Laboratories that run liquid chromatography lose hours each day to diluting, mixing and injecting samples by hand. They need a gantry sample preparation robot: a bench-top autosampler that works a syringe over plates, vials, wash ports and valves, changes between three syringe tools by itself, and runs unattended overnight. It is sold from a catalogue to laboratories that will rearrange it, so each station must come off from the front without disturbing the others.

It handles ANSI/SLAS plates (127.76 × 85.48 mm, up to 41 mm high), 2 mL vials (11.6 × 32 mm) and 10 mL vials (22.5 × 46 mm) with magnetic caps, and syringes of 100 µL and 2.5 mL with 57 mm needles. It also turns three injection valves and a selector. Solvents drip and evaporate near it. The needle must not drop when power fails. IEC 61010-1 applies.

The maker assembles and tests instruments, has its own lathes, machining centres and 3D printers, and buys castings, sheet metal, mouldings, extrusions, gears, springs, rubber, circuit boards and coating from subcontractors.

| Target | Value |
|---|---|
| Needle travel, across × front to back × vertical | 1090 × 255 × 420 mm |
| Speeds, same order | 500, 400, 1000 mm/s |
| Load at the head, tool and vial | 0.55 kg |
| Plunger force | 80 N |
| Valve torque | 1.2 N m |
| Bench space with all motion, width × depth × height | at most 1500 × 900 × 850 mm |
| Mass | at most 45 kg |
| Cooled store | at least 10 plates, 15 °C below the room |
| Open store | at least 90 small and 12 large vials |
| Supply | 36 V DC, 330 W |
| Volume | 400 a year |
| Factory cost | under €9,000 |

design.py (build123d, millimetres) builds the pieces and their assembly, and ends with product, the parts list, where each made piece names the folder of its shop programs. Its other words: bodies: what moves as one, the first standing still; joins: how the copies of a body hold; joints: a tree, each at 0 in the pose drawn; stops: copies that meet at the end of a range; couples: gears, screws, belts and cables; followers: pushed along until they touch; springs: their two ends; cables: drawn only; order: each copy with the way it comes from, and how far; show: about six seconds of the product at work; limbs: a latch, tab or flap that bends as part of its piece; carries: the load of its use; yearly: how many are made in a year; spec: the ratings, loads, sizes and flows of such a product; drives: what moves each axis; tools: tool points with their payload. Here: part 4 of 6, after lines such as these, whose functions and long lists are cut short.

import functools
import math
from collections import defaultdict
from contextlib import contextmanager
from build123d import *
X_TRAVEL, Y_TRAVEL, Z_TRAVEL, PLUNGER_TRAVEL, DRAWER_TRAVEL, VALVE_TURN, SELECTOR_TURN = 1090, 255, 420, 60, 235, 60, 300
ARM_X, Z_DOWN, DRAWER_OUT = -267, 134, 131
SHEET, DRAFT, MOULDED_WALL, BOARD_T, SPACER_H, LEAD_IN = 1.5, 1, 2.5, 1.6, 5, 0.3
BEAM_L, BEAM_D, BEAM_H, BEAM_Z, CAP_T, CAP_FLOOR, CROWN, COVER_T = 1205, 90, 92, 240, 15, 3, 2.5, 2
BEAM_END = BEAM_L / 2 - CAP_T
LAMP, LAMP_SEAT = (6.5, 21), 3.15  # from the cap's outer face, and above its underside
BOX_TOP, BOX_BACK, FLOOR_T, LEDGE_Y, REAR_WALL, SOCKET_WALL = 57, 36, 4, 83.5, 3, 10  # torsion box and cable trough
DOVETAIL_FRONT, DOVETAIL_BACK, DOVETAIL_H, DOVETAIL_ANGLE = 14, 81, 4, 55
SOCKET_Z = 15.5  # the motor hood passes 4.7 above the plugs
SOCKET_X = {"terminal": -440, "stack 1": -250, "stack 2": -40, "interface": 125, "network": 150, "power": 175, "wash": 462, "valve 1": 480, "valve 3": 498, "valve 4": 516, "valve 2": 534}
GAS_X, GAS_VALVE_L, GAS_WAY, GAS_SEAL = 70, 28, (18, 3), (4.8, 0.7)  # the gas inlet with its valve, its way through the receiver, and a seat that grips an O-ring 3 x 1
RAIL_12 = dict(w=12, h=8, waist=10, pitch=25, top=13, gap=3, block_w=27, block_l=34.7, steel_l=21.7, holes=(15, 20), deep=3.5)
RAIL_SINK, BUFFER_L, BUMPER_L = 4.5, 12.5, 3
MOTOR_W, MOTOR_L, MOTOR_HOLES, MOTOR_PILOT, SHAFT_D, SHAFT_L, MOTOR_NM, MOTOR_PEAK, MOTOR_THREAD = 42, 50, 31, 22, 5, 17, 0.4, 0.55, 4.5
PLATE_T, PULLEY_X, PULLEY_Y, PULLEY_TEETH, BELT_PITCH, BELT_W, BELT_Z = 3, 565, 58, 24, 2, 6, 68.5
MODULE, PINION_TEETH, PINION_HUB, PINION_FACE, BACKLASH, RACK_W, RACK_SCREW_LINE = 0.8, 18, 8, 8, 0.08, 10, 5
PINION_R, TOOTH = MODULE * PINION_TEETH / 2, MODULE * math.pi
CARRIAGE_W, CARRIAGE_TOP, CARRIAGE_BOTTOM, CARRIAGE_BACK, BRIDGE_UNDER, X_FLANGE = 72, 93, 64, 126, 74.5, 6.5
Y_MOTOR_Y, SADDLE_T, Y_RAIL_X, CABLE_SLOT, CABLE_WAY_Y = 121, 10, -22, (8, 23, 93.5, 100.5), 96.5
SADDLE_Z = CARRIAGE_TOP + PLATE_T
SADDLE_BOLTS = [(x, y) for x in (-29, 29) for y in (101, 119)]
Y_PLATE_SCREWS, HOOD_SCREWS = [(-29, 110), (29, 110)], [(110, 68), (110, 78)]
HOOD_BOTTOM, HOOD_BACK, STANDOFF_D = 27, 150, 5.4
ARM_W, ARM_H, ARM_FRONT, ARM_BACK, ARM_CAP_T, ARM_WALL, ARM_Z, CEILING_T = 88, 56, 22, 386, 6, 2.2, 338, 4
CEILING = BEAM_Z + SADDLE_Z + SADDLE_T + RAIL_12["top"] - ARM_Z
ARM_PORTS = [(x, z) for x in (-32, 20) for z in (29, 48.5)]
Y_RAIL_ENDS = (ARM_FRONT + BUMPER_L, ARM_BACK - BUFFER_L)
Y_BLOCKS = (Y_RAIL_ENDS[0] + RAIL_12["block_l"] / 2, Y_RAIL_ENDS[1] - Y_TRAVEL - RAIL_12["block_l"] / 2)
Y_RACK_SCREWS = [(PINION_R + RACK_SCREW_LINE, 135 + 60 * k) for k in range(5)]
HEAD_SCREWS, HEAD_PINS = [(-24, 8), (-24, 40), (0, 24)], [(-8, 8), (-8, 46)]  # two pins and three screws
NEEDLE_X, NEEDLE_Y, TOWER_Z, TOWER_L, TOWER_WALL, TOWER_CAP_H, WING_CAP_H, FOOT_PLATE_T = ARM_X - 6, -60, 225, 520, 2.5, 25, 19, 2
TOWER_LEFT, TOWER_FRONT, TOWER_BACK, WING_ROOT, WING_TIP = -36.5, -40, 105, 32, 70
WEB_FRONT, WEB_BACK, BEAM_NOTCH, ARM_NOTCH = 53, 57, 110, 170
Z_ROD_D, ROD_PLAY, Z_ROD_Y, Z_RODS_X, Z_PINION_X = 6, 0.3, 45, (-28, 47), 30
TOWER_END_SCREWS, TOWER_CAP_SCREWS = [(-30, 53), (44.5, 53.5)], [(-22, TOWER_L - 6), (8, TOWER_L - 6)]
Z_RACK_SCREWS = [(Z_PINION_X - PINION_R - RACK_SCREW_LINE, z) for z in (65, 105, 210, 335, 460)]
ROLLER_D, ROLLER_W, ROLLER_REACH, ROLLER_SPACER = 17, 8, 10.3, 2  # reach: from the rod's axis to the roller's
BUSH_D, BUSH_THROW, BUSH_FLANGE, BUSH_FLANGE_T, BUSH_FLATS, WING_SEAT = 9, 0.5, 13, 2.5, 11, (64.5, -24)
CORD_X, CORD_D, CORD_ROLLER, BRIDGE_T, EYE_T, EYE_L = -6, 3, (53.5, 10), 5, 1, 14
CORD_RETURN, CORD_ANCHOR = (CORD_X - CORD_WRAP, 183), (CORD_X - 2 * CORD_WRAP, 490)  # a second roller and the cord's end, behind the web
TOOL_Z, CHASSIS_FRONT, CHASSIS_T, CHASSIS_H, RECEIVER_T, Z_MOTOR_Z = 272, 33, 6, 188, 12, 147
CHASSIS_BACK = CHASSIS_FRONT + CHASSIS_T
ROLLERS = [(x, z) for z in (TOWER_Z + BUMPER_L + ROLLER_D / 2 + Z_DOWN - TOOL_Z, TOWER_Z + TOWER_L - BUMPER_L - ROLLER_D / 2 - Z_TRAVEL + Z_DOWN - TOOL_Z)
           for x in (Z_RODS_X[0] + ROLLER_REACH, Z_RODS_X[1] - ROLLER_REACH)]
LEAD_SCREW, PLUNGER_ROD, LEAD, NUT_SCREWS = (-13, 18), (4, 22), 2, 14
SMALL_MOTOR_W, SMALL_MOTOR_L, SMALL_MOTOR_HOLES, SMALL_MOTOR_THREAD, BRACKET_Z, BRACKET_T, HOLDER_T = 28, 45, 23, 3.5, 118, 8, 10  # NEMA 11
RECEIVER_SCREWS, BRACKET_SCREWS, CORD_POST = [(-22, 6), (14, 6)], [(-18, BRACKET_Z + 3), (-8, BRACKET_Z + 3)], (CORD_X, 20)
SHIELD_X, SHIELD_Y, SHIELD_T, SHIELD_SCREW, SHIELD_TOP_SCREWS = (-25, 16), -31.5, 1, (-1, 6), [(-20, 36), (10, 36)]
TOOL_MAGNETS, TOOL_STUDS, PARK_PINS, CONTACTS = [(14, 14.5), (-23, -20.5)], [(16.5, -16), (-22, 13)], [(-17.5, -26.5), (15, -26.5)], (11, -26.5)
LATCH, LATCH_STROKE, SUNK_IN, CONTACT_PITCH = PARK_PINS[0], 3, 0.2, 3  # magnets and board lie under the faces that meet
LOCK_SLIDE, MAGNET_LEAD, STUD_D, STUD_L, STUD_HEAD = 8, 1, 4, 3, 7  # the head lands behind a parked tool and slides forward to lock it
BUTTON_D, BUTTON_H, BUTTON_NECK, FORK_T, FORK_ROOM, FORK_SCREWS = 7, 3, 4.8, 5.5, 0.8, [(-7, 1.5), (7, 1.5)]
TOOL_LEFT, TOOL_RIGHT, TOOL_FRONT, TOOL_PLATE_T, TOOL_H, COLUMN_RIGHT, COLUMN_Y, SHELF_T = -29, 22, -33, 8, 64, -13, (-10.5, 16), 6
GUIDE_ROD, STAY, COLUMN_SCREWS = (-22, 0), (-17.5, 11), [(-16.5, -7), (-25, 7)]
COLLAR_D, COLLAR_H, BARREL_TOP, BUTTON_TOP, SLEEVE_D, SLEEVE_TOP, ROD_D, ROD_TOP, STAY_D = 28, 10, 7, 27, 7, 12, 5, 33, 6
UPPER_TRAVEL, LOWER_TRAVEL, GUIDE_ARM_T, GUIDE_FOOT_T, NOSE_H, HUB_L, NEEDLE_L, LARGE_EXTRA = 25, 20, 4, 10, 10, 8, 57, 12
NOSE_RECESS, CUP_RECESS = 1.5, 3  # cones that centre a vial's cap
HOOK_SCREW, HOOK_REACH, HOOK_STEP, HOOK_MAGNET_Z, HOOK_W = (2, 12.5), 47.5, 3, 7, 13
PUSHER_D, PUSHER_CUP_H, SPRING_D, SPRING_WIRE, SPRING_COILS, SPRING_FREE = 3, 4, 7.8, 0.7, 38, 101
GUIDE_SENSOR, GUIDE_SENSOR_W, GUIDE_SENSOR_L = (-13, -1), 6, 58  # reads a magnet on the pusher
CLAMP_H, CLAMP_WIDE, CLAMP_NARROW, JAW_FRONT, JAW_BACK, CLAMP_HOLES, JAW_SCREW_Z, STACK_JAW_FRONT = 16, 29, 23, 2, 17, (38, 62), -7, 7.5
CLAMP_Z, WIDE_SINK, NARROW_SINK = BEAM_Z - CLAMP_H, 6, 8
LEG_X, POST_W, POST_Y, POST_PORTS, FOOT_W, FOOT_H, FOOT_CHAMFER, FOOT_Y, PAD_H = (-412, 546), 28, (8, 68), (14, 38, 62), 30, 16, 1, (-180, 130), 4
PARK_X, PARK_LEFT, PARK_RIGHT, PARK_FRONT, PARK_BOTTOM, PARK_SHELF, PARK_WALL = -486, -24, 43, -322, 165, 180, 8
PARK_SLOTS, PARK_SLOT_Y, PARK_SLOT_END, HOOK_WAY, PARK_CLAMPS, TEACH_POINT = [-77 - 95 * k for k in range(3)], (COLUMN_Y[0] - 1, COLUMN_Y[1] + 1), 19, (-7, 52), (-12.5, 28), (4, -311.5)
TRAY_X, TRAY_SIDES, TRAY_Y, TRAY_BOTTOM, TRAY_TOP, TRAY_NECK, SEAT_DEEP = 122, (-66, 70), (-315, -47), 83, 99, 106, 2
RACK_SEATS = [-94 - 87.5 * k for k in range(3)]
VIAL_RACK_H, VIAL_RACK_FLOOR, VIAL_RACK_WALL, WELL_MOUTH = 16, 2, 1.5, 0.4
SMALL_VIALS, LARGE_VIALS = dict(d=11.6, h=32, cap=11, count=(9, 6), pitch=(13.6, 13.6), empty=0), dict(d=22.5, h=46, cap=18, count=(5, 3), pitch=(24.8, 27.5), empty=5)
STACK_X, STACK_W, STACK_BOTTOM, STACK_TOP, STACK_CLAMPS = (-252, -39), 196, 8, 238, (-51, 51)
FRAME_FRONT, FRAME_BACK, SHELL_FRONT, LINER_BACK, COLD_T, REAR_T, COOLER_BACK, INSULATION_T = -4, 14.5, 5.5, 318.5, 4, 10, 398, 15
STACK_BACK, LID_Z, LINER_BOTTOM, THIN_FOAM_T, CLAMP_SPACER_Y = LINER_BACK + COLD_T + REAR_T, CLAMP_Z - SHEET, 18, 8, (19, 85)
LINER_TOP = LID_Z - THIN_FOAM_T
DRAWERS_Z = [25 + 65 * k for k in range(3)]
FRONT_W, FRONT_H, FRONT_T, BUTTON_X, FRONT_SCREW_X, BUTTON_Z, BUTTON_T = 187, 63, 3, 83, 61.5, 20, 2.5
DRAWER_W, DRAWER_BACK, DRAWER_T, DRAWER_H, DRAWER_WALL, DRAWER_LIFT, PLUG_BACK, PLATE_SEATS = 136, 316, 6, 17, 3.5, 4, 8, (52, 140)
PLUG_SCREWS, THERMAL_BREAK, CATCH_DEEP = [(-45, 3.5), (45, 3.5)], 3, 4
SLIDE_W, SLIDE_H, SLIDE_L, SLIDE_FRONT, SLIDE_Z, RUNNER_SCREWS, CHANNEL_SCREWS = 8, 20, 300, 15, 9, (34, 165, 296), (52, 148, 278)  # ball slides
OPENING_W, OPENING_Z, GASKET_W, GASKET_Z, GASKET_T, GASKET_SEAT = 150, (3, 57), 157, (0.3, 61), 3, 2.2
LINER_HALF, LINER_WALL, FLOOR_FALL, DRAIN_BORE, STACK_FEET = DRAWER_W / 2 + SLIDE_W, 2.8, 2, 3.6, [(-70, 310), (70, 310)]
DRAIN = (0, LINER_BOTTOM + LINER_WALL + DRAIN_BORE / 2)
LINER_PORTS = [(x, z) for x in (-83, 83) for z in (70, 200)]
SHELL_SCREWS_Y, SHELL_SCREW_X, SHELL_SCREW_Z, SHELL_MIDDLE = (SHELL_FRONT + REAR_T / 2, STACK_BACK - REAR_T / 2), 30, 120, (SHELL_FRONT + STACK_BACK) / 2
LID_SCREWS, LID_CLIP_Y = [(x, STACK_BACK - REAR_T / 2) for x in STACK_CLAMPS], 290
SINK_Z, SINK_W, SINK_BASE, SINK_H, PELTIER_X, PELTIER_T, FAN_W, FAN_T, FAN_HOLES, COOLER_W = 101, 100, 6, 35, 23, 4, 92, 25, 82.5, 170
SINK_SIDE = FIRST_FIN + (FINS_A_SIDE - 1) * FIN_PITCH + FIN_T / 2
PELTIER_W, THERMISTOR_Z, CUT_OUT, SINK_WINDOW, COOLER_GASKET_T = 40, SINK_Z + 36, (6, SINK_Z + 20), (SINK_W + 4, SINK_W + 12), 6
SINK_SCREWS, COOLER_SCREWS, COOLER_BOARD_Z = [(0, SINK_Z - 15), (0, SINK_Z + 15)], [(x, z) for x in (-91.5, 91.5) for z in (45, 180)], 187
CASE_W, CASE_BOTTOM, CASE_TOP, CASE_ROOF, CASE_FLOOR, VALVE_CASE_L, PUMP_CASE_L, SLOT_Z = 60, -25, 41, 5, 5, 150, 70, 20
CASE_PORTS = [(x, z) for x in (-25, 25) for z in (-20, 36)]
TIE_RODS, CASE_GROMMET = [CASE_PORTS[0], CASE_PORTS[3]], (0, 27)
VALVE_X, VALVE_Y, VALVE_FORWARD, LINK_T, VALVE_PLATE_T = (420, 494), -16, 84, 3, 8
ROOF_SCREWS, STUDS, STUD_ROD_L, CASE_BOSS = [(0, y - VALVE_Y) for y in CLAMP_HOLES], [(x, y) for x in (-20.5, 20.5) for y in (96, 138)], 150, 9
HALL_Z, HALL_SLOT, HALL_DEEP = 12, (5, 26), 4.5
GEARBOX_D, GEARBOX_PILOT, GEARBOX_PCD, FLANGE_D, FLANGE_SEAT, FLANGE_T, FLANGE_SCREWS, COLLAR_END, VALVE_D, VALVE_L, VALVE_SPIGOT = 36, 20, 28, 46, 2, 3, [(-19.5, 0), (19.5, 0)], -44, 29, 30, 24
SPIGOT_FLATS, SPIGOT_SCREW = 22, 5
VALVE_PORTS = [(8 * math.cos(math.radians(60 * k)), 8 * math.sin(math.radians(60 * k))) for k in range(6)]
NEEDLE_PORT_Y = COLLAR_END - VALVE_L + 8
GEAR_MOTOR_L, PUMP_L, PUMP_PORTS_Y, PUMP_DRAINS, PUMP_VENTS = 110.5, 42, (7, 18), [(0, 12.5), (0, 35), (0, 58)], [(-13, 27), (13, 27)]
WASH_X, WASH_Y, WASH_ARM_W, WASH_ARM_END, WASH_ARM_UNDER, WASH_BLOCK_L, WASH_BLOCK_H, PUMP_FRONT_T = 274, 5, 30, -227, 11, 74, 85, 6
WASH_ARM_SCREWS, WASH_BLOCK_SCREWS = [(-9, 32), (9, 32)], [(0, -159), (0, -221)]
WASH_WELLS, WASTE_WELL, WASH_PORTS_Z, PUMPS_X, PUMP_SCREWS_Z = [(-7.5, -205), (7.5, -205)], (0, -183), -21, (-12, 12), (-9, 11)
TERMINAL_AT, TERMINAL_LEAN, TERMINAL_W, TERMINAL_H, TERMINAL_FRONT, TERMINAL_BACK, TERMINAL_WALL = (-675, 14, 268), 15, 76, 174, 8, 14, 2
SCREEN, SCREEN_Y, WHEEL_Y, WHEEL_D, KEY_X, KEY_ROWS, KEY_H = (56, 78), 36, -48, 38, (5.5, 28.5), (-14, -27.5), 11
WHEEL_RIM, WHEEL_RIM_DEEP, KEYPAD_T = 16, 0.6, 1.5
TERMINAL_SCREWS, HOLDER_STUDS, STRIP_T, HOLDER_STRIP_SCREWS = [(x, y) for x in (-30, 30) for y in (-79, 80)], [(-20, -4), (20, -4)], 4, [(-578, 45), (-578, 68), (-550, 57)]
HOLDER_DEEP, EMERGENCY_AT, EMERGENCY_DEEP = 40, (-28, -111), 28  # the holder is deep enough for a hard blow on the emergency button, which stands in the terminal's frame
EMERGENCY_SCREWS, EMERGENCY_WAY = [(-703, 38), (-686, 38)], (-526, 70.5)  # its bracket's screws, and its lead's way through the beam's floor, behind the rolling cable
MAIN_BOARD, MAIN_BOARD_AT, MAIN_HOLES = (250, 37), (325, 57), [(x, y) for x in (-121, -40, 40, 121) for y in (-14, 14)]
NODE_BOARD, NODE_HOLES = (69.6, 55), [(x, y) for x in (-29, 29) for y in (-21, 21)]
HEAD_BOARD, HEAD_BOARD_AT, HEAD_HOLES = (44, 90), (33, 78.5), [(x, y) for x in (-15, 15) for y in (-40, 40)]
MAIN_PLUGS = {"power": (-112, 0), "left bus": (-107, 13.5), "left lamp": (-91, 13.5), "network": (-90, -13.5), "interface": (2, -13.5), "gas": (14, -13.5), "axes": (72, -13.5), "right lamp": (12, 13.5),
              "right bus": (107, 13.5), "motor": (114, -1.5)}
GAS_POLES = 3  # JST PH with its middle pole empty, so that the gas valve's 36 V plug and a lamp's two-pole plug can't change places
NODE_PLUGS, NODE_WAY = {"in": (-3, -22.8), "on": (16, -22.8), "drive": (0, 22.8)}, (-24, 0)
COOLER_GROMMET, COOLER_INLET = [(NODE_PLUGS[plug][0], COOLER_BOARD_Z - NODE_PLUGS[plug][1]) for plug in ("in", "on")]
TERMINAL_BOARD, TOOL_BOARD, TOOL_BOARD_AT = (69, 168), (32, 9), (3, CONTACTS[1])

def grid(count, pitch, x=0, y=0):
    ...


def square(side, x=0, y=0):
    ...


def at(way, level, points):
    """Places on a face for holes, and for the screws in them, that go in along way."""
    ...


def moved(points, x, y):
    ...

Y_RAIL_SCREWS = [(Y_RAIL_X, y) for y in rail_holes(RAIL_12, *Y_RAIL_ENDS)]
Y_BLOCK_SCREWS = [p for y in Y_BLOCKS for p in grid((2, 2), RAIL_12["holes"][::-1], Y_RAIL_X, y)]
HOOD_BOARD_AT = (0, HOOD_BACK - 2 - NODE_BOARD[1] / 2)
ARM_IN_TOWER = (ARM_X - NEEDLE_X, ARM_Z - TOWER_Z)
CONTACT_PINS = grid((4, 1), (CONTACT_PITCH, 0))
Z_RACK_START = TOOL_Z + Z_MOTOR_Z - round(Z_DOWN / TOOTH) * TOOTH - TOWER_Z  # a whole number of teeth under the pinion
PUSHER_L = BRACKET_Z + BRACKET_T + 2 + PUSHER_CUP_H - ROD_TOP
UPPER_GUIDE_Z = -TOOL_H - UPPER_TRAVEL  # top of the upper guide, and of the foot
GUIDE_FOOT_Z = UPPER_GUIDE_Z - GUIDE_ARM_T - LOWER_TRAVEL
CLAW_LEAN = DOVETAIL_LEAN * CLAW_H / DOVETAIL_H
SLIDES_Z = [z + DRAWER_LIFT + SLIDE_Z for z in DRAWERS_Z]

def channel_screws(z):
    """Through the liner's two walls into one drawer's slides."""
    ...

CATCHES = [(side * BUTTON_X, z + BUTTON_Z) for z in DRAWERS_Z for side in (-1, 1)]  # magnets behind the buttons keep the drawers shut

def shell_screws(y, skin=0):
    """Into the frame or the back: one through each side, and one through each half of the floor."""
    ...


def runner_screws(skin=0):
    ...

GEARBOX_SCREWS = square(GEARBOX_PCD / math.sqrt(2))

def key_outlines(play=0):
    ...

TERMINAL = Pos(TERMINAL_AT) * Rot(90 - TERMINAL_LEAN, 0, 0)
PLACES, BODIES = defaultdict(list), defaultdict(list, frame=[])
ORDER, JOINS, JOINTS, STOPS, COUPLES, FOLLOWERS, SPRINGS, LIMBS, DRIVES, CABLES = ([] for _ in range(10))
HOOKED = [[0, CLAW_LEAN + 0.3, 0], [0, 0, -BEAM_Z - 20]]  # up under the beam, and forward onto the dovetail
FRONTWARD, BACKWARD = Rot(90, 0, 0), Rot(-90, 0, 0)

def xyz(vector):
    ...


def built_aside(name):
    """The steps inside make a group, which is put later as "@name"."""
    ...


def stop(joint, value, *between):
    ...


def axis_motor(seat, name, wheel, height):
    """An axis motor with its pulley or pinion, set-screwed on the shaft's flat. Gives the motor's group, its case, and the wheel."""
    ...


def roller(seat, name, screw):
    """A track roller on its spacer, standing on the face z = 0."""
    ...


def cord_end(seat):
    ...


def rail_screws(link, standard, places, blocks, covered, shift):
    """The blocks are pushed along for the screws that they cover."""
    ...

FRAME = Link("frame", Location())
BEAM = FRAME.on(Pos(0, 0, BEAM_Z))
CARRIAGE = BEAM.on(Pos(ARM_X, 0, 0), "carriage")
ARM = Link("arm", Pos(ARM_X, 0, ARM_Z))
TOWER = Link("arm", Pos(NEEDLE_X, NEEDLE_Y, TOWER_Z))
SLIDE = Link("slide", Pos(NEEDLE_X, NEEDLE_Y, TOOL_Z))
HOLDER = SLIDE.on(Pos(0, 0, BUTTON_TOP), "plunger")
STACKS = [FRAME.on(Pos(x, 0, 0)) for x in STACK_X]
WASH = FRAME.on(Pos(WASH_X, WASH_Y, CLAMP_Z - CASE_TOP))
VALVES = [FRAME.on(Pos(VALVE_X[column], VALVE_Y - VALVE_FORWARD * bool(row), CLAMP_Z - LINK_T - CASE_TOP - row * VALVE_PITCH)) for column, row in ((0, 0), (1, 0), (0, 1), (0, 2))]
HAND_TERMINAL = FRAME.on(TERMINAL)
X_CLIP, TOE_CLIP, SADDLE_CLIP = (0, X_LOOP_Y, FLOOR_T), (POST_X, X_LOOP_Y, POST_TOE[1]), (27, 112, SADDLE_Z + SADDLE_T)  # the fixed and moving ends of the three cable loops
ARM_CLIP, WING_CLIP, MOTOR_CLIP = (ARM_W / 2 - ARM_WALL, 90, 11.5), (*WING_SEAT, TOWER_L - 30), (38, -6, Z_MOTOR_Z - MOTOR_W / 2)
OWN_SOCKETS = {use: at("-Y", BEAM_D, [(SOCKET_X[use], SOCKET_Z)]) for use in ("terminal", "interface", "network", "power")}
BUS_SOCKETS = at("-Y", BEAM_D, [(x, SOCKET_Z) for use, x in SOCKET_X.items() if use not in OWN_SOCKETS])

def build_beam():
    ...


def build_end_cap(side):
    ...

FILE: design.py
def build_arm():
    seat = CARRIAGE.on(Pos(0, Y_MOTOR_Y, CARRIAGE_TOP))
    motor, _, pinion = axis_motor(seat, "y", "Pinion", 8)
    with built_aside("y drive") as drive:
        seat.put("Y motor plate")
        seat.step([motor], "-Z")
        seat.screws("ISO10642 M3x6", at("-Z", PLATE_T, square(MOTOR_HOLES)))
    seat.step([drive], "+Z", 60)
    CARRIAGE.screws("ISO10642 M3x8", at("-Z", SADDLE_Z, Y_PLATE_SCREWS))

    hanging = lambda y: Pos(Y_RAIL_X, y, CEILING) * Rot(180, 0, 90)
    saddle = CARRIAGE.on(Pos(0, 0, SADDLE_Z))
    with built_aside("arm") as group:
        ARM.clip(Pos(ARM_CLIP) * Rot(0, -90, 0), ARM.put("Arm"))
        blocks = [ARM.on(body="carriage").copy("Y block", hanging(y)) for y in Y_BLOCKS]
        ARM.step([ARM.copy("Y rail", hanging(sum(Y_RAIL_ENDS) / 2)), *blocks], "-Z")
        rail_screws(ARM, "ISO4762 M3x8", at("+Z", CEILING - RAIL_12["h"] + RAIL_SINK, Y_RAIL_SCREWS), blocks, lambda p: p.Y < 125, [0, 150, 0])
        rack = ARM.put("Y rack", Pos(PINION_R, Y_MOTOR_Y, CEILING - RACK_W) * Rot(0, 0, 90), "-Z")
        ARM.screws("ISO10642 M3x14", at("+Z", CEILING - RACK_W, Y_RACK_SCREWS))
        with built_aside("saddle") as under:
            CARRIAGE.clip(Pos(SADDLE_CLIP), saddle.put("Saddle"))
        saddle.step([under], "-Z")
        saddle.screws("ISO4762 M3x10", at("+Z", 3, Y_BLOCK_SCREWS))
        level = CEILING - 8
        with built_aside("adapter") as front:
            adapter = ARM.put("Head adapter")
            ARM.plug("Dowel pin", at("+Y", NEEDLE_Y + WEB_BACK + 6, HEAD_PINS), join=(adapter, "press"))
            bumper = ARM.put("Bumper", at("+Y", ARM_FRONT, [(Y_RAIL_X, level)])[0], "+Y", join=(adapter, "glue"))
        ARM.step([front], "-Y")
        ARM.screws("ISO4762 M4x16", at("+Y", ARM_FRONT - 8, ARM_PORTS))
        with built_aside("arm end") as rear:
            cap = ARM.put("Arm cap", Pos(0, ARM_BACK, 0))
            buffer = ARM.put("Buffer", at("-Y", ARM_BACK, [(Y_RAIL_X, level)])[0], "-Y", join=(cap, "glue"))
        ARM.step([rear], "+Y")
        ARM.screws("ISO10642 M4x16", at("-Y", ARM_BACK + ARM_CAP_T, ARM_PORTS))
    ARM.step([group], "+Z", 40)
    CARRIAGE.screws("ISO4762 M4x40", at("+Z", CARRIAGE_BOTTOM, SADDLE_BOLTS))
    with built_aside("hood") as hood:
        sheet, floor = CARRIAGE.put("Motor hood"), CARRIAGE.on(Pos(*HOOD_BOARD_AT, HOOD_BOTTOM))
        floor.put("Standoff", [Pos(*point, -SHEET) for point in NODE_HOLES], "-Z", 10, (sheet, "press"))
        floor.put("Node board", Pos(0, 0, SPACER_H), "+Z", 40)
        floor.screws("ISO4762 M3x8", at("-Z", SPACER_H + BOARD_T, NODE_HOLES))
    CARRIAGE.step([hood], "+Y", 70)
    for side, way in ((-1, "+X"), (1, "-X")):
        CARRIAGE.screws("ISO7380 M3x6", at(way, side * (CARRIAGE_W / 2 + SHEET), HOOD_SCREWS))
    ARM.on(Pos(Y_RAIL_X, Y_BLOCKS[0], level)).joint("slide", "y", CARRIAGE, "-Y", [0, Y_TRAVEL], after={"z": 130})
    stop("y", 0, blocks[0], bumper)
    stop("y", Y_TRAVEL, blocks[1], buffer)
    COUPLES.append({"follows": "y rotor", "drive": "y", "ratio": -math.degrees(1 / PINION_R), "between": [pinion, rack]})

def build_slide(rack):
    """Gives the slide's group, its rollers, the copies that meet a tool, and those that give way to it."""
    seat = SLIDE.on(Pos(Z_PINION_X, CHASSIS_FRONT, Z_MOTOR_Z) * BACKWARD * Rot(0, 0, 180))
    motor, case, pinion = axis_motor(seat, "z", "Pinion", 2.5)
    COUPLES.append({"follows": "z rotor", "drive": "z", "ratio": -math.degrees(1 / PINION_R), "between": [pinion, rack]})
    face = SLIDE.on(Pos(*LEAD_SCREW, BRACKET_Z + BRACKET_T) * Rot(180, 0, 0))
    spindle = face.on(body="plunger rotor")
    spindle.joint("hinge", "plunger rotor", SLIDE, "-Z")
    pusher, latch, tips = SLIDE.on(Pos(*GUIDE_ROD, ROD_TOP), "pusher"), SLIDE.on(Pos(*LATCH), "latch"), SLIDE.on(Pos(*CONTACTS), "contacts")
    back = lambda points: at("-Y", CHASSIS_BACK, points)

    with built_aside("receiver") as lower:
        receiver = SLIDE.put("Receiver")
        SLIDE.put("Magnet", [Pos(x, y + MAGNET_LEAD, SUNK_IN) for x, y in TOOL_MAGNETS], "-Z", 5, (receiver, "glue"))
        SLIDE.plug("Tool stud", at("+Z", 0, TOOL_STUDS))
        contacts, pins = SLIDE.copy("Contact block", Pos(*CONTACTS)), [tips.copy("Contact pin", Pos(*point)) for point in CONTACT_PINS]
        SLIDE.step([contacts, *pins], "-Z", 16)
        JOINS.append([contacts, receiver, "glue"])
        SLIDE.step([sleeve := SLIDE.copy("Latch sleeve", Pos(*LATCH)), pin := latch.copy("Latch pin")], "+Z", 16)
        SLIDE.plug("Tube fitting", at("-Z", RECEIVER_T, [GAS_WAY]))
        SLIDE.put("Gas seal", Pos(*GAS_WAY, GAS_SEAL[1] - 0.5), "-Z", 3)
        journal = Pos(*LEAD_SCREW, RECEIVER_T - 4)
        SLIDE.step([race := SLIDE.copy("Bearing outer ring", journal), SLIDE.on(body=spindle.body).copy("Bearing inner ring", journal)], "+Z", 8)
        JOINS.append([race, receiver, "glue"])
    with built_aside("holder") as middle:
        holder = HOLDER.put("Plunger holder")
        catch = HOLDER.put("Magnet", way="-Z", travel=5)
        HOLDER.put("Plunger fork", way="-Z", travel=5)
        HOLDER.screws("ISO4762 M2.5x14", at("-Z", HOLDER_T, FORK_SCREWS))
        nut = HOLDER.put("Lead nut", Pos(*LEAD_SCREW, HOLDER_T), "+Z", 15)
        HOLDER.screws("ISO4762 M2.5x10", at("-Z", HOLDER_T + 3, grid((2, 1), (NUT_SCREWS, 0), *LEAD_SCREW)))
    with built_aside("plunger drive") as upper:
        bracket = SLIDE.put("Plunger bracket", Pos(0, 0, BRACKET_Z))
        SLIDE.step(unit := [face.copy("Plunger motor"), spindle.copy("Lead screw")], "+Z", 125)
        SLIDE.screws("ISO4762 M2.5x8", at("+Z", BRACKET_Z + 3, square(SMALL_MOTOR_HOLES, *LEAD_SCREW)))
        spring = pusher.put("Pusher spring", Pos(0, 0, PUSHER_CUP_H), "-Z", 10)
        stem = pusher.put("Pusher rod", way="-Z", travel=100)
        cup = pusher.put("Pusher foot", way="-Z", travel=10, join=(stem, "glue"))
        top = pusher.put("Pusher cup", Pos(0, 0, PUSHER_L) * Rot(180, 0, 0), "+Z", 10, (stem, "glue"))
        pusher.put("Pusher magnet", Pos(0, 0, PUSHER_L), "+Z", 10, (top, "glue"))
        SLIDE.put("Guide sensor", Pos(*GUIDE_SENSOR, BRACKET_Z + BRACKET_T), "+Z", 10)
        SLIDE.screws("ISO4762 M2.5x12", at("+Z", BRACKET_Z, [GUIDE_SENSOR]))
    with built_aside("slide") as group:
        SLIDE.put("Chassis")
        SLIDE.step([lower], "-Y")
        SLIDE.screws("ISO10642 M4x12", back(RECEIVER_SCREWS))
        SLIDE.put("Plunger guide rod", Pos(*PLUNGER_ROD, RECEIVER_T - 8), "+Z", 12)
        SLIDE.step([middle], "+Z", 100)
        SLIDE.step([upper], "+Z", 125)
        SLIDE.screws("ISO10642 M3x12", back(BRACKET_SCREWS))
        SLIDE.step([motor], "-Y")
        SLIDE.screws("ISO10642 M3x10", back(square(MOTOR_HOLES, Z_PINION_X, Z_MOTOR_Z)))
        SLIDE.plug("Eccentric bush", at("+Y", CHASSIS_FRONT, moved(ROLLERS[1::2], 0, BUSH_THROW)))
        wheels = [roller(SLIDE.on(place), f"roller {k + 1}", "ISO7380 M5x16") for k, place in enumerate(back(ROLLERS))]
        SLIDE.on(Pos(HEAD_BOARD_AT[0], CHASSIS_FRONT, HEAD_BOARD_AT[1]) * FRONTWARD).board("Head board", HEAD_HOLES, "ISO4762 M3x12")
        SLIDE.clip(Pos(MOTOR_CLIP) * Rot(180, 0, 0), case)
        cord_end(SLIDE.on(back([CORD_POST])[0] * Rot(0, 0, 180)))
        SLIDE.put("Shield", way="-Y")
        SLIDE.screws("ISO7380 M3x6", at("+Y", SHIELD_Y - SHIELD_T, [SHIELD_SCREW]))
        SLIDE.screws("ISO7380 M3x6", at("-Z", CHASSIS_H + SHIELD_T, SHIELD_TOP_SCREWS))
    JOINS.append(["Bearing inner ring-1", unit[1], "press"])  # a light push fit on the journal, which carries no thrust
    HOLDER.on(Pos(*PLUNGER_ROD)).joint("slide", "plunger", SLIDE, "+Z", [0, PLUNGER_TRAVEL])
    stop("plunger", PLUNGER_TRAVEL, holder, bracket)
    COUPLES.append({"follows": "plunger rotor", "drive": "plunger", "ratio": -360 / LEAD, "between": [unit[1], nut]})
    DRIVES.append({"joint": "plunger", "by": unit, "rated": 90, "peak": 125, "speed": 50})  # 0.1 N m on a lead of 2, at 30% efficiency
    pusher.joint("slide", "pusher", SLIDE, "+Z", [-2, UPPER_TRAVEL + LOWER_TRAVEL])
    SPRINGS.append({"copy": spring, "from": ["pusher", pusher.point(0, 0, PUSHER_CUP_H)], "to": ["slide", SLIDE.point(*GUIDE_ROD, BRACKET_Z)]})
    latch.joint("slide", "latch", SLIDE, "+Z", [0, LATCH_STROKE], holds_by=[sleeve, pin])
    for value in (0, LATCH_STROKE):
        stop("latch", value, pin, sleeve)
    tips.joint("slide", "contacts", SLIDE, "+Z", [0, 0.5 + SUNK_IN], holds_by=[contacts, pins[0]])
    stop("contacts", 0, pins[0], "Tool board-1")
    stop("contacts", 0.5 + SUNK_IN, pins[0], contacts)
    return group, wheels, catch, cup, {pin: [0, 0, LATCH_STROKE], **dict.fromkeys(pins, [0, 0, SUNK_IN])}


def build_head(open_drawer):
    """open_drawer: the copies of the drawer under the head, which is pushed shut while the tool goes on."""
    with built_aside("tower") as group:
        tower = TOWER.put("Tower")
        foot = TOWER.put("Tower foot", way="-Z")
        TOWER.screws("ISO10642 M2.5x8", at("+Z", -FOOT_PLATE_T, TOWER_END_SCREWS))
        low = TOWER.put("Bumper", at("+Z", 0, [(x, Z_ROD_Y) for x, _ in ROLLERS[:2]]), "+Z", TOWER_L + 5, (foot, "glue"))
        TOWER.put("Z rod", [Pos(x, Z_ROD_Y, 0) for x in Z_RODS_X], "+Z", TOWER_L + 5, (tower, "glue"))  # bedded in epoxy while a ground gauge holds them straight and parallel
        rack = TOWER.put("Z rack", Location(Plane((Z_PINION_X - PINION_R, WEB_FRONT - RACK_W, Z_RACK_START), (0, 0, 1), (0, 1, 0))), "+Z", TOWER_L)
        TOWER.screws("ISO7380 M3x12", at("-Y", WEB_BACK, Z_RACK_SCREWS))
        TOWER.clip(Pos(WING_CLIP) * Rot(90, 0, 0) * Rot(0, -90, 0), tower)
        roller(TOWER.on(at("-Y", WEB_BACK, [CORD_RETURN])[0]), "return roller", "ISO7380 M5x14")
        cord_end(TOWER.on(at("-Y", WEB_BACK, [CORD_ANCHOR])[0]))
    TOWER.step([group], "-Y", 60)
    TOWER.screws("ISO10642 M4x12", at("+Y", WEB_FRONT, moved(HEAD_SCREWS, *ARM_IN_TOWER)))
    slide, wheels, catch, cup, sprung = build_slide(rack)
    TOWER.step([slide], "+Z", TOWER_L)

    tool, _, syringe, head = build_tool(SLIDE, "tool", plunger_body="plunger")
    SLIDE.step([tool], path=[[0, -LOCK_SLIDE, 0], [0, 0, -TOOL_H]], aside={**sprung, **dict.fromkeys(open_drawer, [0, DRAWER_OUT, 0])})  # in use this is done below the window, at the park station
    JOINS.append([syringe[1], catch, "magnet"])
    FOLLOWERS.append({"joint": "pusher", "between": [cup, head], "toward": -1})
    stop("plunger", 0, syringe[1], syringe[0])
    TOWER.put("Window", way="+Z", travel=TOWER_L + 5, join=(tower, "glue"))  # it stands on the foot; two dabs of silicone keep it still in its grooves

    top = TOWER.on(Pos(0, 0, TOWER_L))
    with built_aside("bridge") as group:
        bridge = top.put("Tower bridge")
        high = top.put("Bumper", at("-Z", 0, [(x, Z_ROD_Y) for x, _ in ROLLERS[:2]]), "-Z", 10, (bridge, "glue"))
        roller(top.on(at("+X", CORD_X + ROLLER_W / 2 + ROLLER_SPACER, [CORD_ROLLER])[0]), "cord roller", "ISO7380 M5x16")
    top.step([group], "+Z")
    top.screws("ISO4762 M2.5x10", at("-Z", BRIDGE_T, TOWER_END_SCREWS))
    top.put("Tower cap", way="+Z")
    TOWER.screws("TAPPING 2.2x9.5", at("-Y", TOWER_BACK, TOWER_CAP_SCREWS))
    SLIDE.on(Pos(Z_RODS_X[0], Z_ROD_Y, Z_MOTOR_Z)).joint("slide", "z", TOWER, "+Z", [-Z_DOWN, Z_TRAVEL - Z_DOWN], after={"x": (WASH_X + VALVE_X[0]) / 2 - 11 - NEEDLE_X})
    stop("z", -Z_DOWN, wheels[0], low[0])
    stop("z", Z_TRAVEL - Z_DOWN, wheels[2], high[0])


def build_tool(tool, name, large=False, plunger_body=None):
    """A liquid syringe tool with its two telescoping needle guides. Gives its group and the copies that the head or the park station meets."""
    extra, size, long = (LARGE_EXTRA, "Large", "Long ") if large else (0, "Small", "")
    named = lambda piece: (long + piece).capitalize()
    upper = tool.on(Pos(0, 0, UPPER_GUIDE_Z - extra), name + " upper guide")
    lower = tool.on(Pos(0, 0, GUIDE_FOOT_Z - extra), name + " foot")
    sleeve_top = tool.on(Pos(*GUIDE_ROD), upper.body)
    with built_aside(name + " cone") as cone:
        arm = upper.put("Upper guide")
        upper.put("Guide cone", way="-Z", travel=10, join=(arm, "glue"))
    with built_aside(name + " shoe") as shoe:
        foot = lower.put("Guide foot")
        lower.put(named("stay"), Pos(*STAY, -GUIDE_FOOT_T), "+Z", 15, (foot, "glue"))
        nose = lower.put("Vial cup" if large else "Guide nose", Pos(0, 0, -GUIDE_FOOT_T), "-Z", 10, (foot, "glue"))
        lower.put("Large ring magnet" if large else "Ring magnet", Pos(0, 0, (CUP_RECESS if large else NOSE_RECESS) - GUIDE_FOOT_T - NOSE_H), "-Z", 8, (nose, "glue"))
        hook = lower.put("Drawer hook", Pos(0, 0, -HOOK_STEP), "+Z", 10)
        lower.screws("ISO7380 M3x6", at("-Z", SHEET - HOOK_STEP, [HOOK_SCREW]))
        lower.plug("Hook magnet", at("-Y", HOOK_REACH, [(HOOK_SCREW[0], HOOK_MAGNET_Z)]), join=(hook, "glue"))
    with built_aside(name) as group:
        column = tool.put("Tool column")
        plate = tool.put("Tool plate", way="+Z")
        tool.screws("ISO10642 M2.5x12", at("-Z", 0, COLUMN_SCREWS))
        tool.put("Magnet", [Pos(*point, -3 - SUNK_IN) for point in TOOL_MAGNETS], "+Z", 5, (plate, "glue"))
        tool.put("Tool board", Pos(*TOOL_BOARD_AT, -SUNK_IN) * Rot(180, 0, 0), "+Z", 5, (plate, "glue"))
        tool.step(syringe := [tool.copy(size + " barrel"), tool.on(body=plunger_body).copy(size + " plunger")], "+Z", 70)
        tool.put("Syringe collar", way="+Z", travel=40)
        tool.put(size + " needle", Pos(0, 0, -TOOL_H), "-Z", 15)
        tube = upper.put(named("guide sleeve"), Pos(*GUIDE_ROD, -GUIDE_ARM_T), "+Z", 125)
        collar = sleeve_top.put("Sleeve collar", way="+Z", travel=15, join=(tube, "glue"))
        tool.step([cone], "-Z", 60)
        lower.put(named("guide rod"), Pos(*GUIDE_ROD, -7), "+Z", 150)
        head = sleeve_top.on(body=lower.body).put("Rod head", Pos(0, 0, SLEEVE_TOP), "+Z", 10)
        tool.step([shoe], "-Z", 85)
        lower.screws("ISO7380 M3x8", at("+Z", -GUIDE_FOOT_T, [GUIDE_ROD]))
    JOINS.append([arm, tube, "glue"])
    upper.on(Pos(*GUIDE_ROD)).joint("slide", upper.body, tool, "+Z", [0, UPPER_TRAVEL], holds_by="load")
    lower.on(Pos(*GUIDE_ROD)).joint("slide", lower.body, upper, "+Z", [0, LOWER_TRAVEL], holds_by="load")
    stop(upper.body, 0, collar, plate)
    stop(upper.body, UPPER_TRAVEL, arm, f"Large needle-{len(PLACES['Large needle'])}" if large else column)
    stop(lower.body, 0, head, collar)
    stop(lower.body, LOWER_TRAVEL, foot, arm)
    return group, plate, syringe, head


def fit_wide_clamp(x, screw):
    clamp = BEAM.on(Pos(x, 0, 0))
    clamp.put("Wide clamp", way="+Z")
    clamp.screws(screw, at("-Z", -WIDE_SINK, [(0, y) for y in CLAMP_HOLES]))


def fit_narrow_clamp(x):
    clamp = BEAM.on(Pos(x, 0, 0))
    clamp.put("Narrow clamp", way="+Z")
    clamp.screws("ISO4762 M4x16", at("-Z", -NARROW_SINK, [(0, y) for y in CLAMP_HOLES]))


def hang(group, places, kind):
    """Any module comes off by itself: its jaws' screws are undone from the front, and it is unhooked."""
    BEAM.put(kind + " jaw", [Pos(x, 0, 0) for x in places], path=[[0, -CLAW_LEAN - 0.3, 0], [0, 0, -DOVETAIL_H], [0, -30, 0]])
    BEAM.step([group], path=HOOKED)
    BEAM.screws("ISO4762 M4x20", at("+Y", STACK_JAW_FRONT if kind == "Stack" else JAW_FRONT + 4.5, [(x, JAW_SCREW_Z) for x in places]))


def build_leg(x, name):
    leg = FRAME.on(Pos(x, 0, PAD_H))
    with built_aside(name) as group:
        foot = leg.put("Foot")
        leg.put("Leg", Pos(0, 0, FOOT_H), "+Z")
        leg.screws("ISO4762 M5x20", at("+Z", 6, [(0, y) for y in POST_PORTS]))
        leg.put("Rubber foot", [Pos(0, FOOT_Y[0] + 15), Pos(0, FOOT_Y[1] - 15)], "-Z", 5, (foot, "glue"))
        fit_wide_clamp(x, "ISO4762 M5x20")
    hang(group, [x], "Wide")


def build_drawer(drawer, out):
    """Drawer and plug between their two slides. Gives their group."""
    fixed = drawer.on(Pos(0, out, 0), "frame")
    with built_aside(drawer.body) as group:
        tray = drawer.put("Drawer")
        drawer.put("Drawer plug", way="+Z")
        drawer.screws("ISO10642 M3x12", at("+Z", 0, PLUG_SCREWS))
        if out:
            drawer.put("Well plate", [Pos(0, y, DRAWER_T / 2) for y in PLATE_SEATS], "+Z", 20, (tray, "rests"))
        for side, screws in zip((-1, 1), runner_screws(1.5)):
            place = Pos(side * DRAWER_W / 2, 0, SLIDE_Z) * Rot(0, 90 - 90 * side, 0)
            drawer.step(halves := [drawer.copy("Slide runner", place), fixed.copy("Slide channel", place)], (side, 0, 0), 10)
            drawer.screws("ISO7380 M3x5", screws)
    drawer.joint("slide", drawer.body, FRAME, "-Y", [-out, DRAWER_TRAVEL - out], after={"z": 130})
    stop(drawer.body, DRAWER_TRAVEL - out, *halves)
    return group


def fit_drawer_front(drawer):
    front = drawer.on(Pos(0, FRAME_FRONT, -DRAWER_LIFT))
    pair = lambda x, level: at("+Y", level, [(-x, BUTTON_Z), (x, BUTTON_Z)])
    panel = front.put("Drawer front", way="-Y")
    front.screws("ISO10642 M3x10", pair(FRONT_SCREW_X, -FRONT_T))
    front.plug("Drawer button", pair(BUTTON_X, -FRONT_T))
    front.screws("ISO10642 M3x6", pair(BUTTON_X, -FRONT_T - BUTTON_T))
    return panel


def build_stack(stack, number, outs):
    """outs: how far each of its drawers stands out."""
    name, half, x = f"stack {number}", STACK_W / 2, stack.frame.position.X
    back = stack.on(Pos(0, STACK_BACK, 0))
    drawers = [stack.on(Pos(0, -out, z + DRAWER_LIFT), f"drawer {3 * number - 2 + k}") for k, (z, out) in enumerate(zip(DRAWERS_Z, outs))]
    trays = [build_drawer(drawer, out) for drawer, out in zip(drawers, outs)]
    with built_aside(name + " cooler") as cooler:
        cover, fan_seat = back.put("Cooler cover"), COOLER_BACK - STACK_BACK - SHEET
        back.plug("Cooler grommet", at("-Y", fan_seat, [COOLER_GROMMET]), 8, (cover, "snap"))
        back.plug("Power socket", at("-Y", fan_seat + SHEET, [COOLER_INLET]))
        back.plug("Socket nut", at("+Y", fan_seat, [COOLER_INLET]), 12)
        back.put("Fan", Pos(0, fan_seat, SINK_Z) * FRONTWARD, "-Y")
        back.screws("ISO7380 M4x30", at("-Y", fan_seat + SHEET, square(FAN_HOLES, 0, SINK_Z)))
        back.plug("Fan nut", at("+Y", fan_seat - FAN_T, square(FAN_HOLES, 0, SINK_Z)), 8)
    with built_aside(name + " frame") as face:
        frame = stack.put("Stack frame")
        stack.plug("Magnet", at("+Y", FRAME_FRONT + CATCH_DEEP, CATCHES), join=(frame, "glue"))
        stack.put("Drawer gasket", [Pos(0, FRAME_FRONT + GASKET_SEAT, z) for z in DRAWERS_Z], "-Y", 10, (frame, "glue"))
    sides = []
    for side, way in ((-1, "+X"), (1, "-X")):
        with built_aside(f"{name} {'left' if side < 0 else 'right'} side") as panel:
            skin = stack.put("Stack side", Pos(0, SHELL_MIDDLE, 0) * Rot(0, 0, 90 + 90 * side))
            stack.put("Insulation", Pos(side * (half - SHEET - INSULATION_T / 2), 0, 0), way, 100, (skin, "glue"))
            stack.put("Stack foot", Pos(*STACK_FEET[side > 0], STACK_BOTTOM), "-Z", 5, (skin, "glue"))
        sides.append((panel, (side, 0, 0)))
    with built_aside(name) as group:
        liner = stack.put("Stack liner")
        for tray, z in zip(trays, SLIDES_Z):
            stack.step([tray], "-Y", DRAWER_BACK + 10)
            for wall in channel_screws(z):
                stack.screws("ISO7380 M3x5", wall)
        stack.put("Floor insulation", Pos(0, 0, LINER_BOTTOM - THIN_FOAM_T), "-Z", join=(liner, "glue"))
        stack.put("Roof insulation", Pos(0, 0, LINER_TOP), "+Z", join=(liner, "glue"))
        stack.put("Clamp spacer", [Pos(clamp, 0, LINER_TOP) for clamp in STACK_CLAMPS], "+Z")
        lid = stack.put("Stack lid", Pos(0, 0, LID_Z), "+Z")
        for clamp in STACK_CLAMPS:
            fit_wide_clamp(x + clamp, "ISO4762 M5x25")
        stack.clip(Pos(0, LID_CLIP_Y, CLAMP_Z), lid, "Round cable clip")
        cold = stack.put("Cold plate", Pos(0, LINER_BACK, 0), "+Y")
        stack.put("Stack back", Pos(0, STACK_BACK - REAR_T, 0), "+Y")
        back.screws("ISO4762 M4x20", at("-Y", -4.5, LINER_PORTS))
        stack.screws("ISO7380 M3x8", at("-Z", CLAMP_Z, LID_SCREWS))
        back.plug("Drain nipple", at("-Y", -REAR_T, [DRAIN]))
        back.plug("Peltier module", at("-Y", -REAR_T, [(-PELTIER_X, SINK_Z), (PELTIER_X, SINK_Z)]), join=(cold, "glue"))  # with heat-conducting adhesive
        back.plug("Thermistor", at("-Y", -REAR_T, [(0, THERMISTOR_Z)]), join=(cold, "glue"))
        back.put("Cooler gasket", Pos(0, -REAR_T, 0), "+Y", join=(cold, "glue"))
        sink = back.put("Heat sink", Pos(0, PELTIER_T - REAR_T, SINK_Z), "+Y")
        back.screws("ISO4762 M3x14", at("-Y", PELTIER_T - REAR_T + SINK_BASE, SINK_SCREWS))
        back.plug("Thermal cut-out", at("-X", SINK_SIDE, [CUT_OUT]), join=(sink, "glue"))
        back.on(Pos(0, 0, COOLER_BOARD_Z) * BACKWARD).board("Node board", NODE_HOLES, "ISO4762 M3x14")
        back.step([cooler], "+Y", 70)
        back.screws("ISO7380 M3x8", at("-Y", SHEET, COOLER_SCREWS))
        stack.step([face], "-Y", max(outs) + 30)
        stack.screws("ISO4762 M4x20", at("+Y", FRAME_FRONT + 8.5, LINER_PORTS))
        for panel, way in sides:
            stack.step([panel], way, half + 5)
        for front, rear in zip(*(shell_screws(y, SHEET) for y in SHELL_SCREWS_Y)):
            stack.screws("ISO7380 M3x8", front + rear)
        for drawer, out in zip(drawers, outs):
            stop(drawer.body, -out, fit_drawer_front(drawer), frame)
    hang(group, [x + clamp for clamp in STACK_CLAMPS], "Stack")


def build_park_station():
    park = FRAME.on(Pos(PARK_X, 0, 0))
    with built_aside("park station") as group:
        station = park.put("Park station")
        for piece, (x, y), foot in zip(("Long dowel pin", "Dowel pin"), PARK_PINS, (TOOL_PLATE_T - SUNK_IN - 14, -6)):  # the long one unlatches a tool as it is set down
            park.put(piece, [Pos(x, y + slot, PARK_SHELF + foot) for slot in PARK_SLOTS], "+Z", 12, (station, "press"))
        park.put("Teach disc", Pos(*TEACH_POINT, PARK_SHELF - 2), "+Z", 5, (station, "glue"))
        for x in PARK_CLAMPS:
            fit_narrow_clamp(PARK_X + x)
    hang(group, [PARK_X + x for x in PARK_CLAMPS], "Narrow")
    for slot, name, large in ((PARK_SLOTS[0], "large tool", True), (PARK_SLOTS[2], "spare tool", False)):
        group, plate, *_ = build_tool(park.on(Pos(0, slot, PARK_SHELF + TOOL_PLATE_T)), name, large)
        park.step([group], "+Z", 150)
        JOINS.append([plate, station, "rests"])


def build_tray():
    tray = FRAME.on(Pos(TRAY_X, 0, 0))
    with built_aside("tray holder") as group:
        plate = tray.put("Tray")
        tray.put("Tray post", Pos(0, 0, TRAY_NECK), "+Z")
        tray.screws("ISO4762 M5x20", at("+Z", TRAY_NECK - 10, [(0, y) for y in POST_PORTS]))
        fit_wide_clamp(TRAY_X, "ISO4762 M5x20")
    hang(group, [TRAY_X], "Wide")
    for y, size, vials in zip(RACK_SEATS, ("Small", "Small", "Large"), (SMALL_VIALS, SMALL_VIALS, LARGE_VIALS)):
        seat = tray.on(Pos(0, y, TRAY_TOP - SEAT_DEEP))
        rack = seat.put(size + " vial rack", way="+Z", join=(plate, "rests"))
        wells = [Pos(*point, VIAL_RACK_FLOOR) for point in grid(vials["count"], vials["pitch"])[vials["empty"]:]]
        glasses = seat.put(size + " vial", wells, "+Z", 20, (rack, "rests"))
        JOINS.extend([cap, glass, "crimp"] for cap, glass in zip(seat.put(size + " vial cap", wells, "+Z", 12), glasses))


def build_wash_station():
    top = WASH_ARM_UNDER + 7
    with built_aside("wash arm") as front:
        WASH.put("Pump front", Pos(0, -PUMP_FRONT_T, 0))
        WASH.put("Wash arm", way="-Y")
        WASH.screws("ISO4762 M4x12", at("-Y", 0, WASH_ARM_SCREWS))
        WASH.put("Wash block", way="-Z")
        WASH.screws("ISO10642 M3x14", at("-Z", top, WASH_BLOCK_SCREWS))
        ports = [(x, WASH_PORTS_Z) for x, _ in WASH_WELLS]
        WASH.plug("Port plug", at("+Y", WASH_ARM_END, ports))
        WASH.plug("Block fitting", at("-Y", WASH_ARM_END + WASH_BLOCK_L, ports))
        WASH.plug("Waste nipple", at("+Z", WASH_ARM_UNDER - WASH_BLOCK_H, [WASTE_WELL]))
    with built_aside("pumps") as rear:
        back = WASH.put("Pump back", Pos(0, PUMP_CASE_L, 0))
        WASH.plug("Grommet", at("-Y", PUMP_CASE_L, [CASE_GROMMET]), join=(back, "snap"))
        WASH.plug("Pump", at("+Y", PUMP_CASE_L, [(x, sum(PUMP_SCREWS_Z) / 2) for x in PUMPS_X]))
        WASH.screws("ISO7380 M3x8", at("-Y", PUMP_CASE_L + PLATE_T, [(x, z) for x in PUMPS_X for z in PUMP_SCREWS_Z]))
    with built_aside("wash station") as group:
        WASH.put("Pump case")
        WASH.plug("Tube fitting", at("+Z", CASE_BOTTOM, [(x, y) for x in PUMPS_X for y in PUMP_PORTS_Y]))
        fit_wide_clamp(WASH_X, "ISO4762 M5x16")
        WASH.step([rear], "+Y", 50)
        WASH.screws("ISO7380 M4x10", at("-Y", PUMP_CASE_L + PLATE_T, CASE_PORTS))
        WASH.put("Node board", Pos(0, PUMP_CASE_L / 2, SLOT_Z) * Rot(0, 0, 90), "-Y", PUMP_CASE_L + 5)
        WASH.step([front], "-Y")
        WASH.screws("ISO7380 M4x12", at("+Y", -PUMP_FRONT_T, CASE_PORTS))
    hang(group, [WASH_X], "Wide")


def build_valve(valve, number):
    """Board, gear motor, collar and valve, all held in the case by two tie rods. Gives their group."""
    name, injects, seat = f"valve {number}", number < 4, FLANGE_SEAT - VALVE_PLATE_T
    face, head = valve.on(FRONTWARD), valve.on(Pos(0, COLLAR_END, 0) * FRONTWARD)
    with built_aside(name + " drive") as drive:
        plate = valve.put("Valve plate")
        valve.plug("Index switch", at("-Y", -HALL_DEEP, [(0, HALL_Z)]), join=(plate, "glue"))
        valve.step(unit := [face.copy("Gear motor"), face.on(body=name).copy("Gear motor shaft")], "+Y")
        valve.screws("ISO10642 M3x10", at("+Y", seat, GEARBOX_SCREWS))
        face.on(body=name).put("Index magnet", Pos(0, 0, 2.8), "+Z", 20, (unit[1], "glue"))  # its north pole lies over the shaft's flat
        valve.put("Valve collar", Pos(0, seat, 0) * FRONTWARD, "-Y")
        valve.screws("ISO10642 M3x8", at("+Y", seat - FLANGE_T, FLANGE_SCREWS))
        kind = "Injection valve" if injects else "Selector valve"
        valve.step([head.copy(kind), head.on(body=name).copy(kind + " rotor")], "-Y")
        for side, way in ((-1, "+Z"), (1, "-Z")):
            valve.screws("ISO4026 M3x4", at(way, side * (SPIGOT_FLATS / 2 + 4), [(0, COLLAR_END + SPIGOT_SCREW)]))
        if injects:
            valve.plug("Needle port", at("-Z", VALVE_D / 2, [(0, NEEDLE_PORT_Y)]))
            head.plug("Loop nut", at("-Z", VALVE_L, VALVE_PORTS[::3]))
    with built_aside(name) as group:
        valve.put("Valve case")
        valve.put("Valve board", Pos(0, VALVE_CASE_L / 2, SLOT_Z) * Rot(0, 0, 90), "-Y", VALVE_CASE_L + 5)
        valve.step([drive], "-Y", 120)
        valve.plug("Tie rod", at("-Y", VALVE_CASE_L + 6, TIE_RODS), 165)
        back = valve.put("Valve back", Pos(0, VALVE_CASE_L, 0), "+Y", 10)
        valve.plug("Nut", at("-Y", VALVE_CASE_L + PLATE_T, TIE_RODS), 8)
        valve.plug("Grommet", at("-Y", VALVE_CASE_L, [CASE_GROMMET]), 8, (back, "snap"))
    face.on(body=name).joint("hinge", name, FRAME, "+Z", [0, VALVE_TURN if injects else SELECTOR_TURN])
    DRIVES.append({"joint": name, "by": unit, "rated": 1.5, "peak": 3, "speed": 600})
    return group


def build_valves():
    """Each drive is built whole. The top ones are screwed to their clamps from above; the lower two slide onto four studs in the floor of the one above them, and nuts hold them."""
    drives = [build_valve(valve, k + 1) for k, valve in enumerate(VALVES)]
    for name, top, lower in (("valve column", 0, (2, 3)), ("single valve", 1, ())):
        with built_aside(name) as group:
            VALVES[top].step([drives[top]])
            VALVES[top].put("Link plate", Pos(0, 0, CASE_TOP), "+Z")
            fit_narrow_clamp(VALVE_X[top])
            if lower:
                last = VALVES[lower[-1]]
                last.plug("Stud", at("+Z", CASE_BOTTOM - 5, STUDS))
                for k in lower:
                    VALVES[k].put("Link plate", Pos(0, 0, CASE_TOP), "-Z", STUD_ROD_L)
                    VALVES[k].step([drives[k]], "-Z", STUD_ROD_L)
                last.plug("Nut", at("+Z", CASE_BOTTOM, STUDS), 8)
        hang(group, [VALVE_X[top]], "Narrow")

def build_terminal():
    terminal = HAND_TERMINAL
    wheel = terminal.on(Pos(0, WHEEL_Y, 0), "wheel")
    wheel.joint("hinge", "wheel", terminal, "+Z")
    with built_aside("terminal board") as inside:
        card = terminal.put("Terminal board", Pos(0, 0, -BOARD_T))
        terminal.put("Display", Pos(0, SCREEN_Y, 0), "+Z", 10, (card, "glue"))  # on foam tape, and soldered at its header
        terminal.step([encoder := terminal.copy("Encoder", Pos(0, WHEEL_Y, 0)), shaft := wheel.copy("Encoder shaft", Pos(0, 0, 1))], "+Z", 10)
        JOINS.append([encoder, card, "solder"])
    with built_aside("terminal") as group:
        terminal.put("Terminal front")
        keypad = terminal.put("Keypad", way="-Z", travel=15)
        terminal.step([inside], "-Z", 15)
        back = terminal.put("Terminal back", way="-Z", travel=15)
        terminal.screws("TAPPING 2.2x19", at("+Z", -TERMINAL_BACK, TERMINAL_SCREWS))
        terminal.plug("Strain relief", at("+Y", 0.3 - TERMINAL_H / 2, [(0, -7)]), join=(back, "snap"))
        wheel.put("Scroll wheel", Pos(0, 0, 5.3), "+Z", 10, (shaft, "glue"))
        studs = terminal.plug("Hanger stud", at("+Z", -TERMINAL_BACK, HOLDER_STUDS))
    under = TERMINAL_FRONT - TERMINAL_WALL - KEYPAD_T
    for name, key in zip(("left", "back", "right", "stop"), key_outlines(0.2)):
        (x0, y0, _), (x1, y1, _) = key.bounding_box().min, key.bounding_box().max
        LIMBS.append({"name": name + " key", "of": keypad, "box": [xyz((x0, y0, under - 0.1)), xyz((x1, y1, TERMINAL_FRONT + 2))], "at": terminal.point((x0 + x1) / 2, y1, under + KEYPAD_T), "axis": terminal.way("+X"), "range": [0, 4]})
    BEAM.step([holder := FRAME.copy("Terminal holder", TERMINAL)], "-Z")
    BEAM.screws("ISO7380 M4x8", at("+Z", -STRIP_T, HOLDER_STRIP_SCREWS))
    with built_aside("emergency stop") as emergency:
        front = -TERMINAL_BACK - STRIP_T
        terminal.put("Emergency bracket")
        terminal.plug("Emergency button", at("-Z", front, [EMERGENCY_AT]), 35)
        terminal.plug("Emergency nut", at("+Z", front - PLATE_T, [EMERGENCY_AT]), 30)
    BEAM.step([emergency], "-Z")
    BEAM.screws("ISO7380 M4x8", at("+Z", -STRIP_T - PLATE_T, EMERGENCY_SCREWS))
    BEAM.clip(Pos(-615, 60, -STRIP_T) * Rot(180, 0, 90), holder, "Round cable clip")
    terminal.step([group], "+Y", 20)
    JOINS.extend([stud, holder, "rests"] for stud in studs)


def build_robot():
    build_beam()
    build_end_cap(1)
    build_end_cap(-1)
    build_arm()
    build_leg(LEG_X[1], "right leg")
    build_leg(LEG_X[0], "left leg")
    build_stack(STACKS[0], 1, (0, DRAWER_OUT, 0))
    build_stack(STACKS[1], 2, (0, 0, 0))
    build_head(BODIES["drawer 2"])
    build_valves()
    build_wash_station()
    build_tray()
    build_park_station()
    build_terminal()
    BEAM.plug("Plug", BUS_SOCKETS)
    BEAM.plug("Terminal plug", OWN_SOCKETS["terminal"])


build_robot()



def cable(d, finish, *runs, bend=0):
    """Each run is a link and corners on it; the cable goes straight between the corners and rounds them."""
    corners = [(link.body, Vector(link.point(*corner))) for link, *points in runs for corner in points]
    legs = [b - a for (_, a), (_, b) in zip(corners, corners[1:])]
    through = [(*corners[0], legs[0])]
    for k, ((body, corner), before, after) in enumerate(zip(corners[1:], legs, legs[1:])):
        room = min(before.length / (2 if k else 1), after.length / (2 if k < len(legs) - 2 else 1))
        reach = min((bend or 3.5 * d) * math.tan(math.radians(before.get_angle(after)) / 2), room)
        through += [(body, corner - before.normalized() * reach, before), (body, corner + after.normalized() * reach, after)]
    through.append((*corners[-1], legs[-1]))
    kept = [point for point, following in zip(through, through[1:]) if (following[1] - point[1]).length > 0.5] + through[-1:]
    CABLES.append({"d": d, "finish": finish, "through": [[body, xyz(point), xyz(way.normalized())] for body, point, way in kept]})


def leads(d, run, first, last, between=None):
    """A red and a black lead side by side; first and last: how the red one's pole lies from the black one's at each end."""
    link, *corners = run
    apart = [first] * 2 + [between or (0.8 * d,) * 3] * (len(corners) - 4) + [last] * 2
    for side, colour in ((0.5, RED_WIRE), (-0.5, LEAD_WIRE)):
        cable(d, colour, (link, *[tuple(Vector(corner) + Vector(gap) * side) for corner, gap in zip(corners, apart)]))


RED_WIRE, LEAD_WIRE, SIGNAL_WIRE, CAN_PAIR, FLAT_CABLE, BUS_CABLE, TUBE = "red rubber", "black rubber", "yellow rubber", "blue rubber", "white plastic", "dark grey rubber", "clear"
PLUG_END, SOCKET_END, ON_SPACERS, PLUG_PITCH = BEAM_D + 20, BEAM_D - 10, SPACER_H + BOARD_T, 2
ALONG_PLUG, AT_SOCKET = (-PLUG_PITCH, 0, 0), (0, 0, 4)


def onto_main(plug, z, along=0):
    x, y = moved([MAIN_PLUGS[plug]], *MAIN_BOARD_AT)[0]
    return (x + along, y, z), (x + along, y, FLOOR_T + ON_SPACERS)


def pole(number):
    """Where a pole lies along a node board's drive plug."""
    return NODE_PLUGS["drive"][0] + PLUG_PITCH * (number - 5)


def wire_beam():
    """All leads in the trough stay under the cable shelf."""
    socket = lambda use, shift=0, y=SOCKET_END: (SOCKET_X[use] + shift, y, SOCKET_Z)
    link = lambda a, b, side: (BEAM, socket(a, side), socket(a, side, 72), socket(b, -side, 72), socket(b, -side))
    left = lambda use, z, along: (BEAM, socket(use, 1), socket(use, 1, 72), (SOCKET_X[use] + 25, 72, z), *onto_main("left bus", z, along))
    right = lambda z, along: (BEAM, socket("wash", -1), socket("wash", -1, 70), *onto_main("right bus", z, along))
    for chain, side in ((("terminal", "stack 1", "stack 2"), 1), (("valve 2", "valve 4", "valve 3", "valve 1", "wash"), -1)):
        for a, b in zip(chain, chain[1:]):
            cable(2.4, CAN_PAIR, link(a, b, side))
            if side < 0:
                leads(1.6, link(a, b, side), AT_SOCKET, AT_SOCKET)
            else:
                cable(1.2, LEAD_WIRE, link(a, b, 2))
    cable(2.4, CAN_PAIR, left("stack 2", 27, 2 * PLUG_PITCH))
    cable(1.2, LEAD_WIRE, left("stack 2", 29, PLUG_PITCH / 2))
    cable(1.2, RED_WIRE, left("terminal", 31, -2.5 * PLUG_PITCH))
    way_in = lambda side, z: (EMERGENCY_WAY[0] + side, EMERGENCY_WAY[1], z)  # the Stop key's wire goes out to the emergency button and back
    cable(1.2, SIGNAL_WIRE, (BEAM, socket("terminal", -1), socket("terminal", -1, 72), way_in(0.8, 20), way_in(0.8, 10)))
    cable(1.2, SIGNAL_WIRE, (BEAM, way_in(-0.8, 10), way_in(-0.8, 26), (SOCKET_X["terminal"] + 25, 72, 33), *onto_main("left bus", 33, -1.5 * PLUG_PITCH)))
    cable(2.4, CAN_PAIR, right(24, 2 * PLUG_PITCH))
    leads(1.6, right(28, -PLUG_PITCH), AT_SOCKET, (-3 * PLUG_PITCH, 0, 0))
    inlet = lambda use, y, z: (BEAM, socket(use), socket(use, 0, 68), (SOCKET_X[use] + 22, y, z), *onto_main(use, z))
    leads(2, inlet("power", 57, 28), AT_SOCKET, (0, 3.96, 0))
    cable(2.5, LEAD_WIRE, inlet("network", 52, 32))
    cable(2.5, LEAD_WIRE, inlet("interface", 55, 35))
    leads(1, (BEAM, (GAS_X + 7, 66, SOCKET_Z), (GAS_X + 20, 66, SOCKET_Z), (GAS_X + 40, 52, 26), *onto_main("gas", 26)), AT_SOCKET, (-(GAS_POLES - 1) * PLUG_PITCH, 0, 0))
    cable(2.5, LEAD_WIRE, (BEAM, (PULLEY_X - MOTOR_W / 2, 56, 27), *onto_main("motor", 27)))
    cap, lamp = BEAM_L / 2 - LAMP[0], LAMP_SEAT + 4
    leads(1.2, (BEAM, (cap, lamp, LAMP[1]), (cap, 20, LAMP[1]), (cap, 83, 34), (PULLEY_X - 90, 83, 34), *onto_main("right lamp", 34)), (2.5, 0, 0), ALONG_PLUG)
    leads(1.2, (BEAM, (-cap, BEAM_D - lamp, LAMP[1]), (-cap, 72, LAMP[1]), (-cap + 4, 74, 34), (15 - BEAM_END, 83, 34), (SOCKET_X["power"], 83, 34), *onto_main("left lamp", 34)), (2.5, 0, 0), ALONG_PLUG)
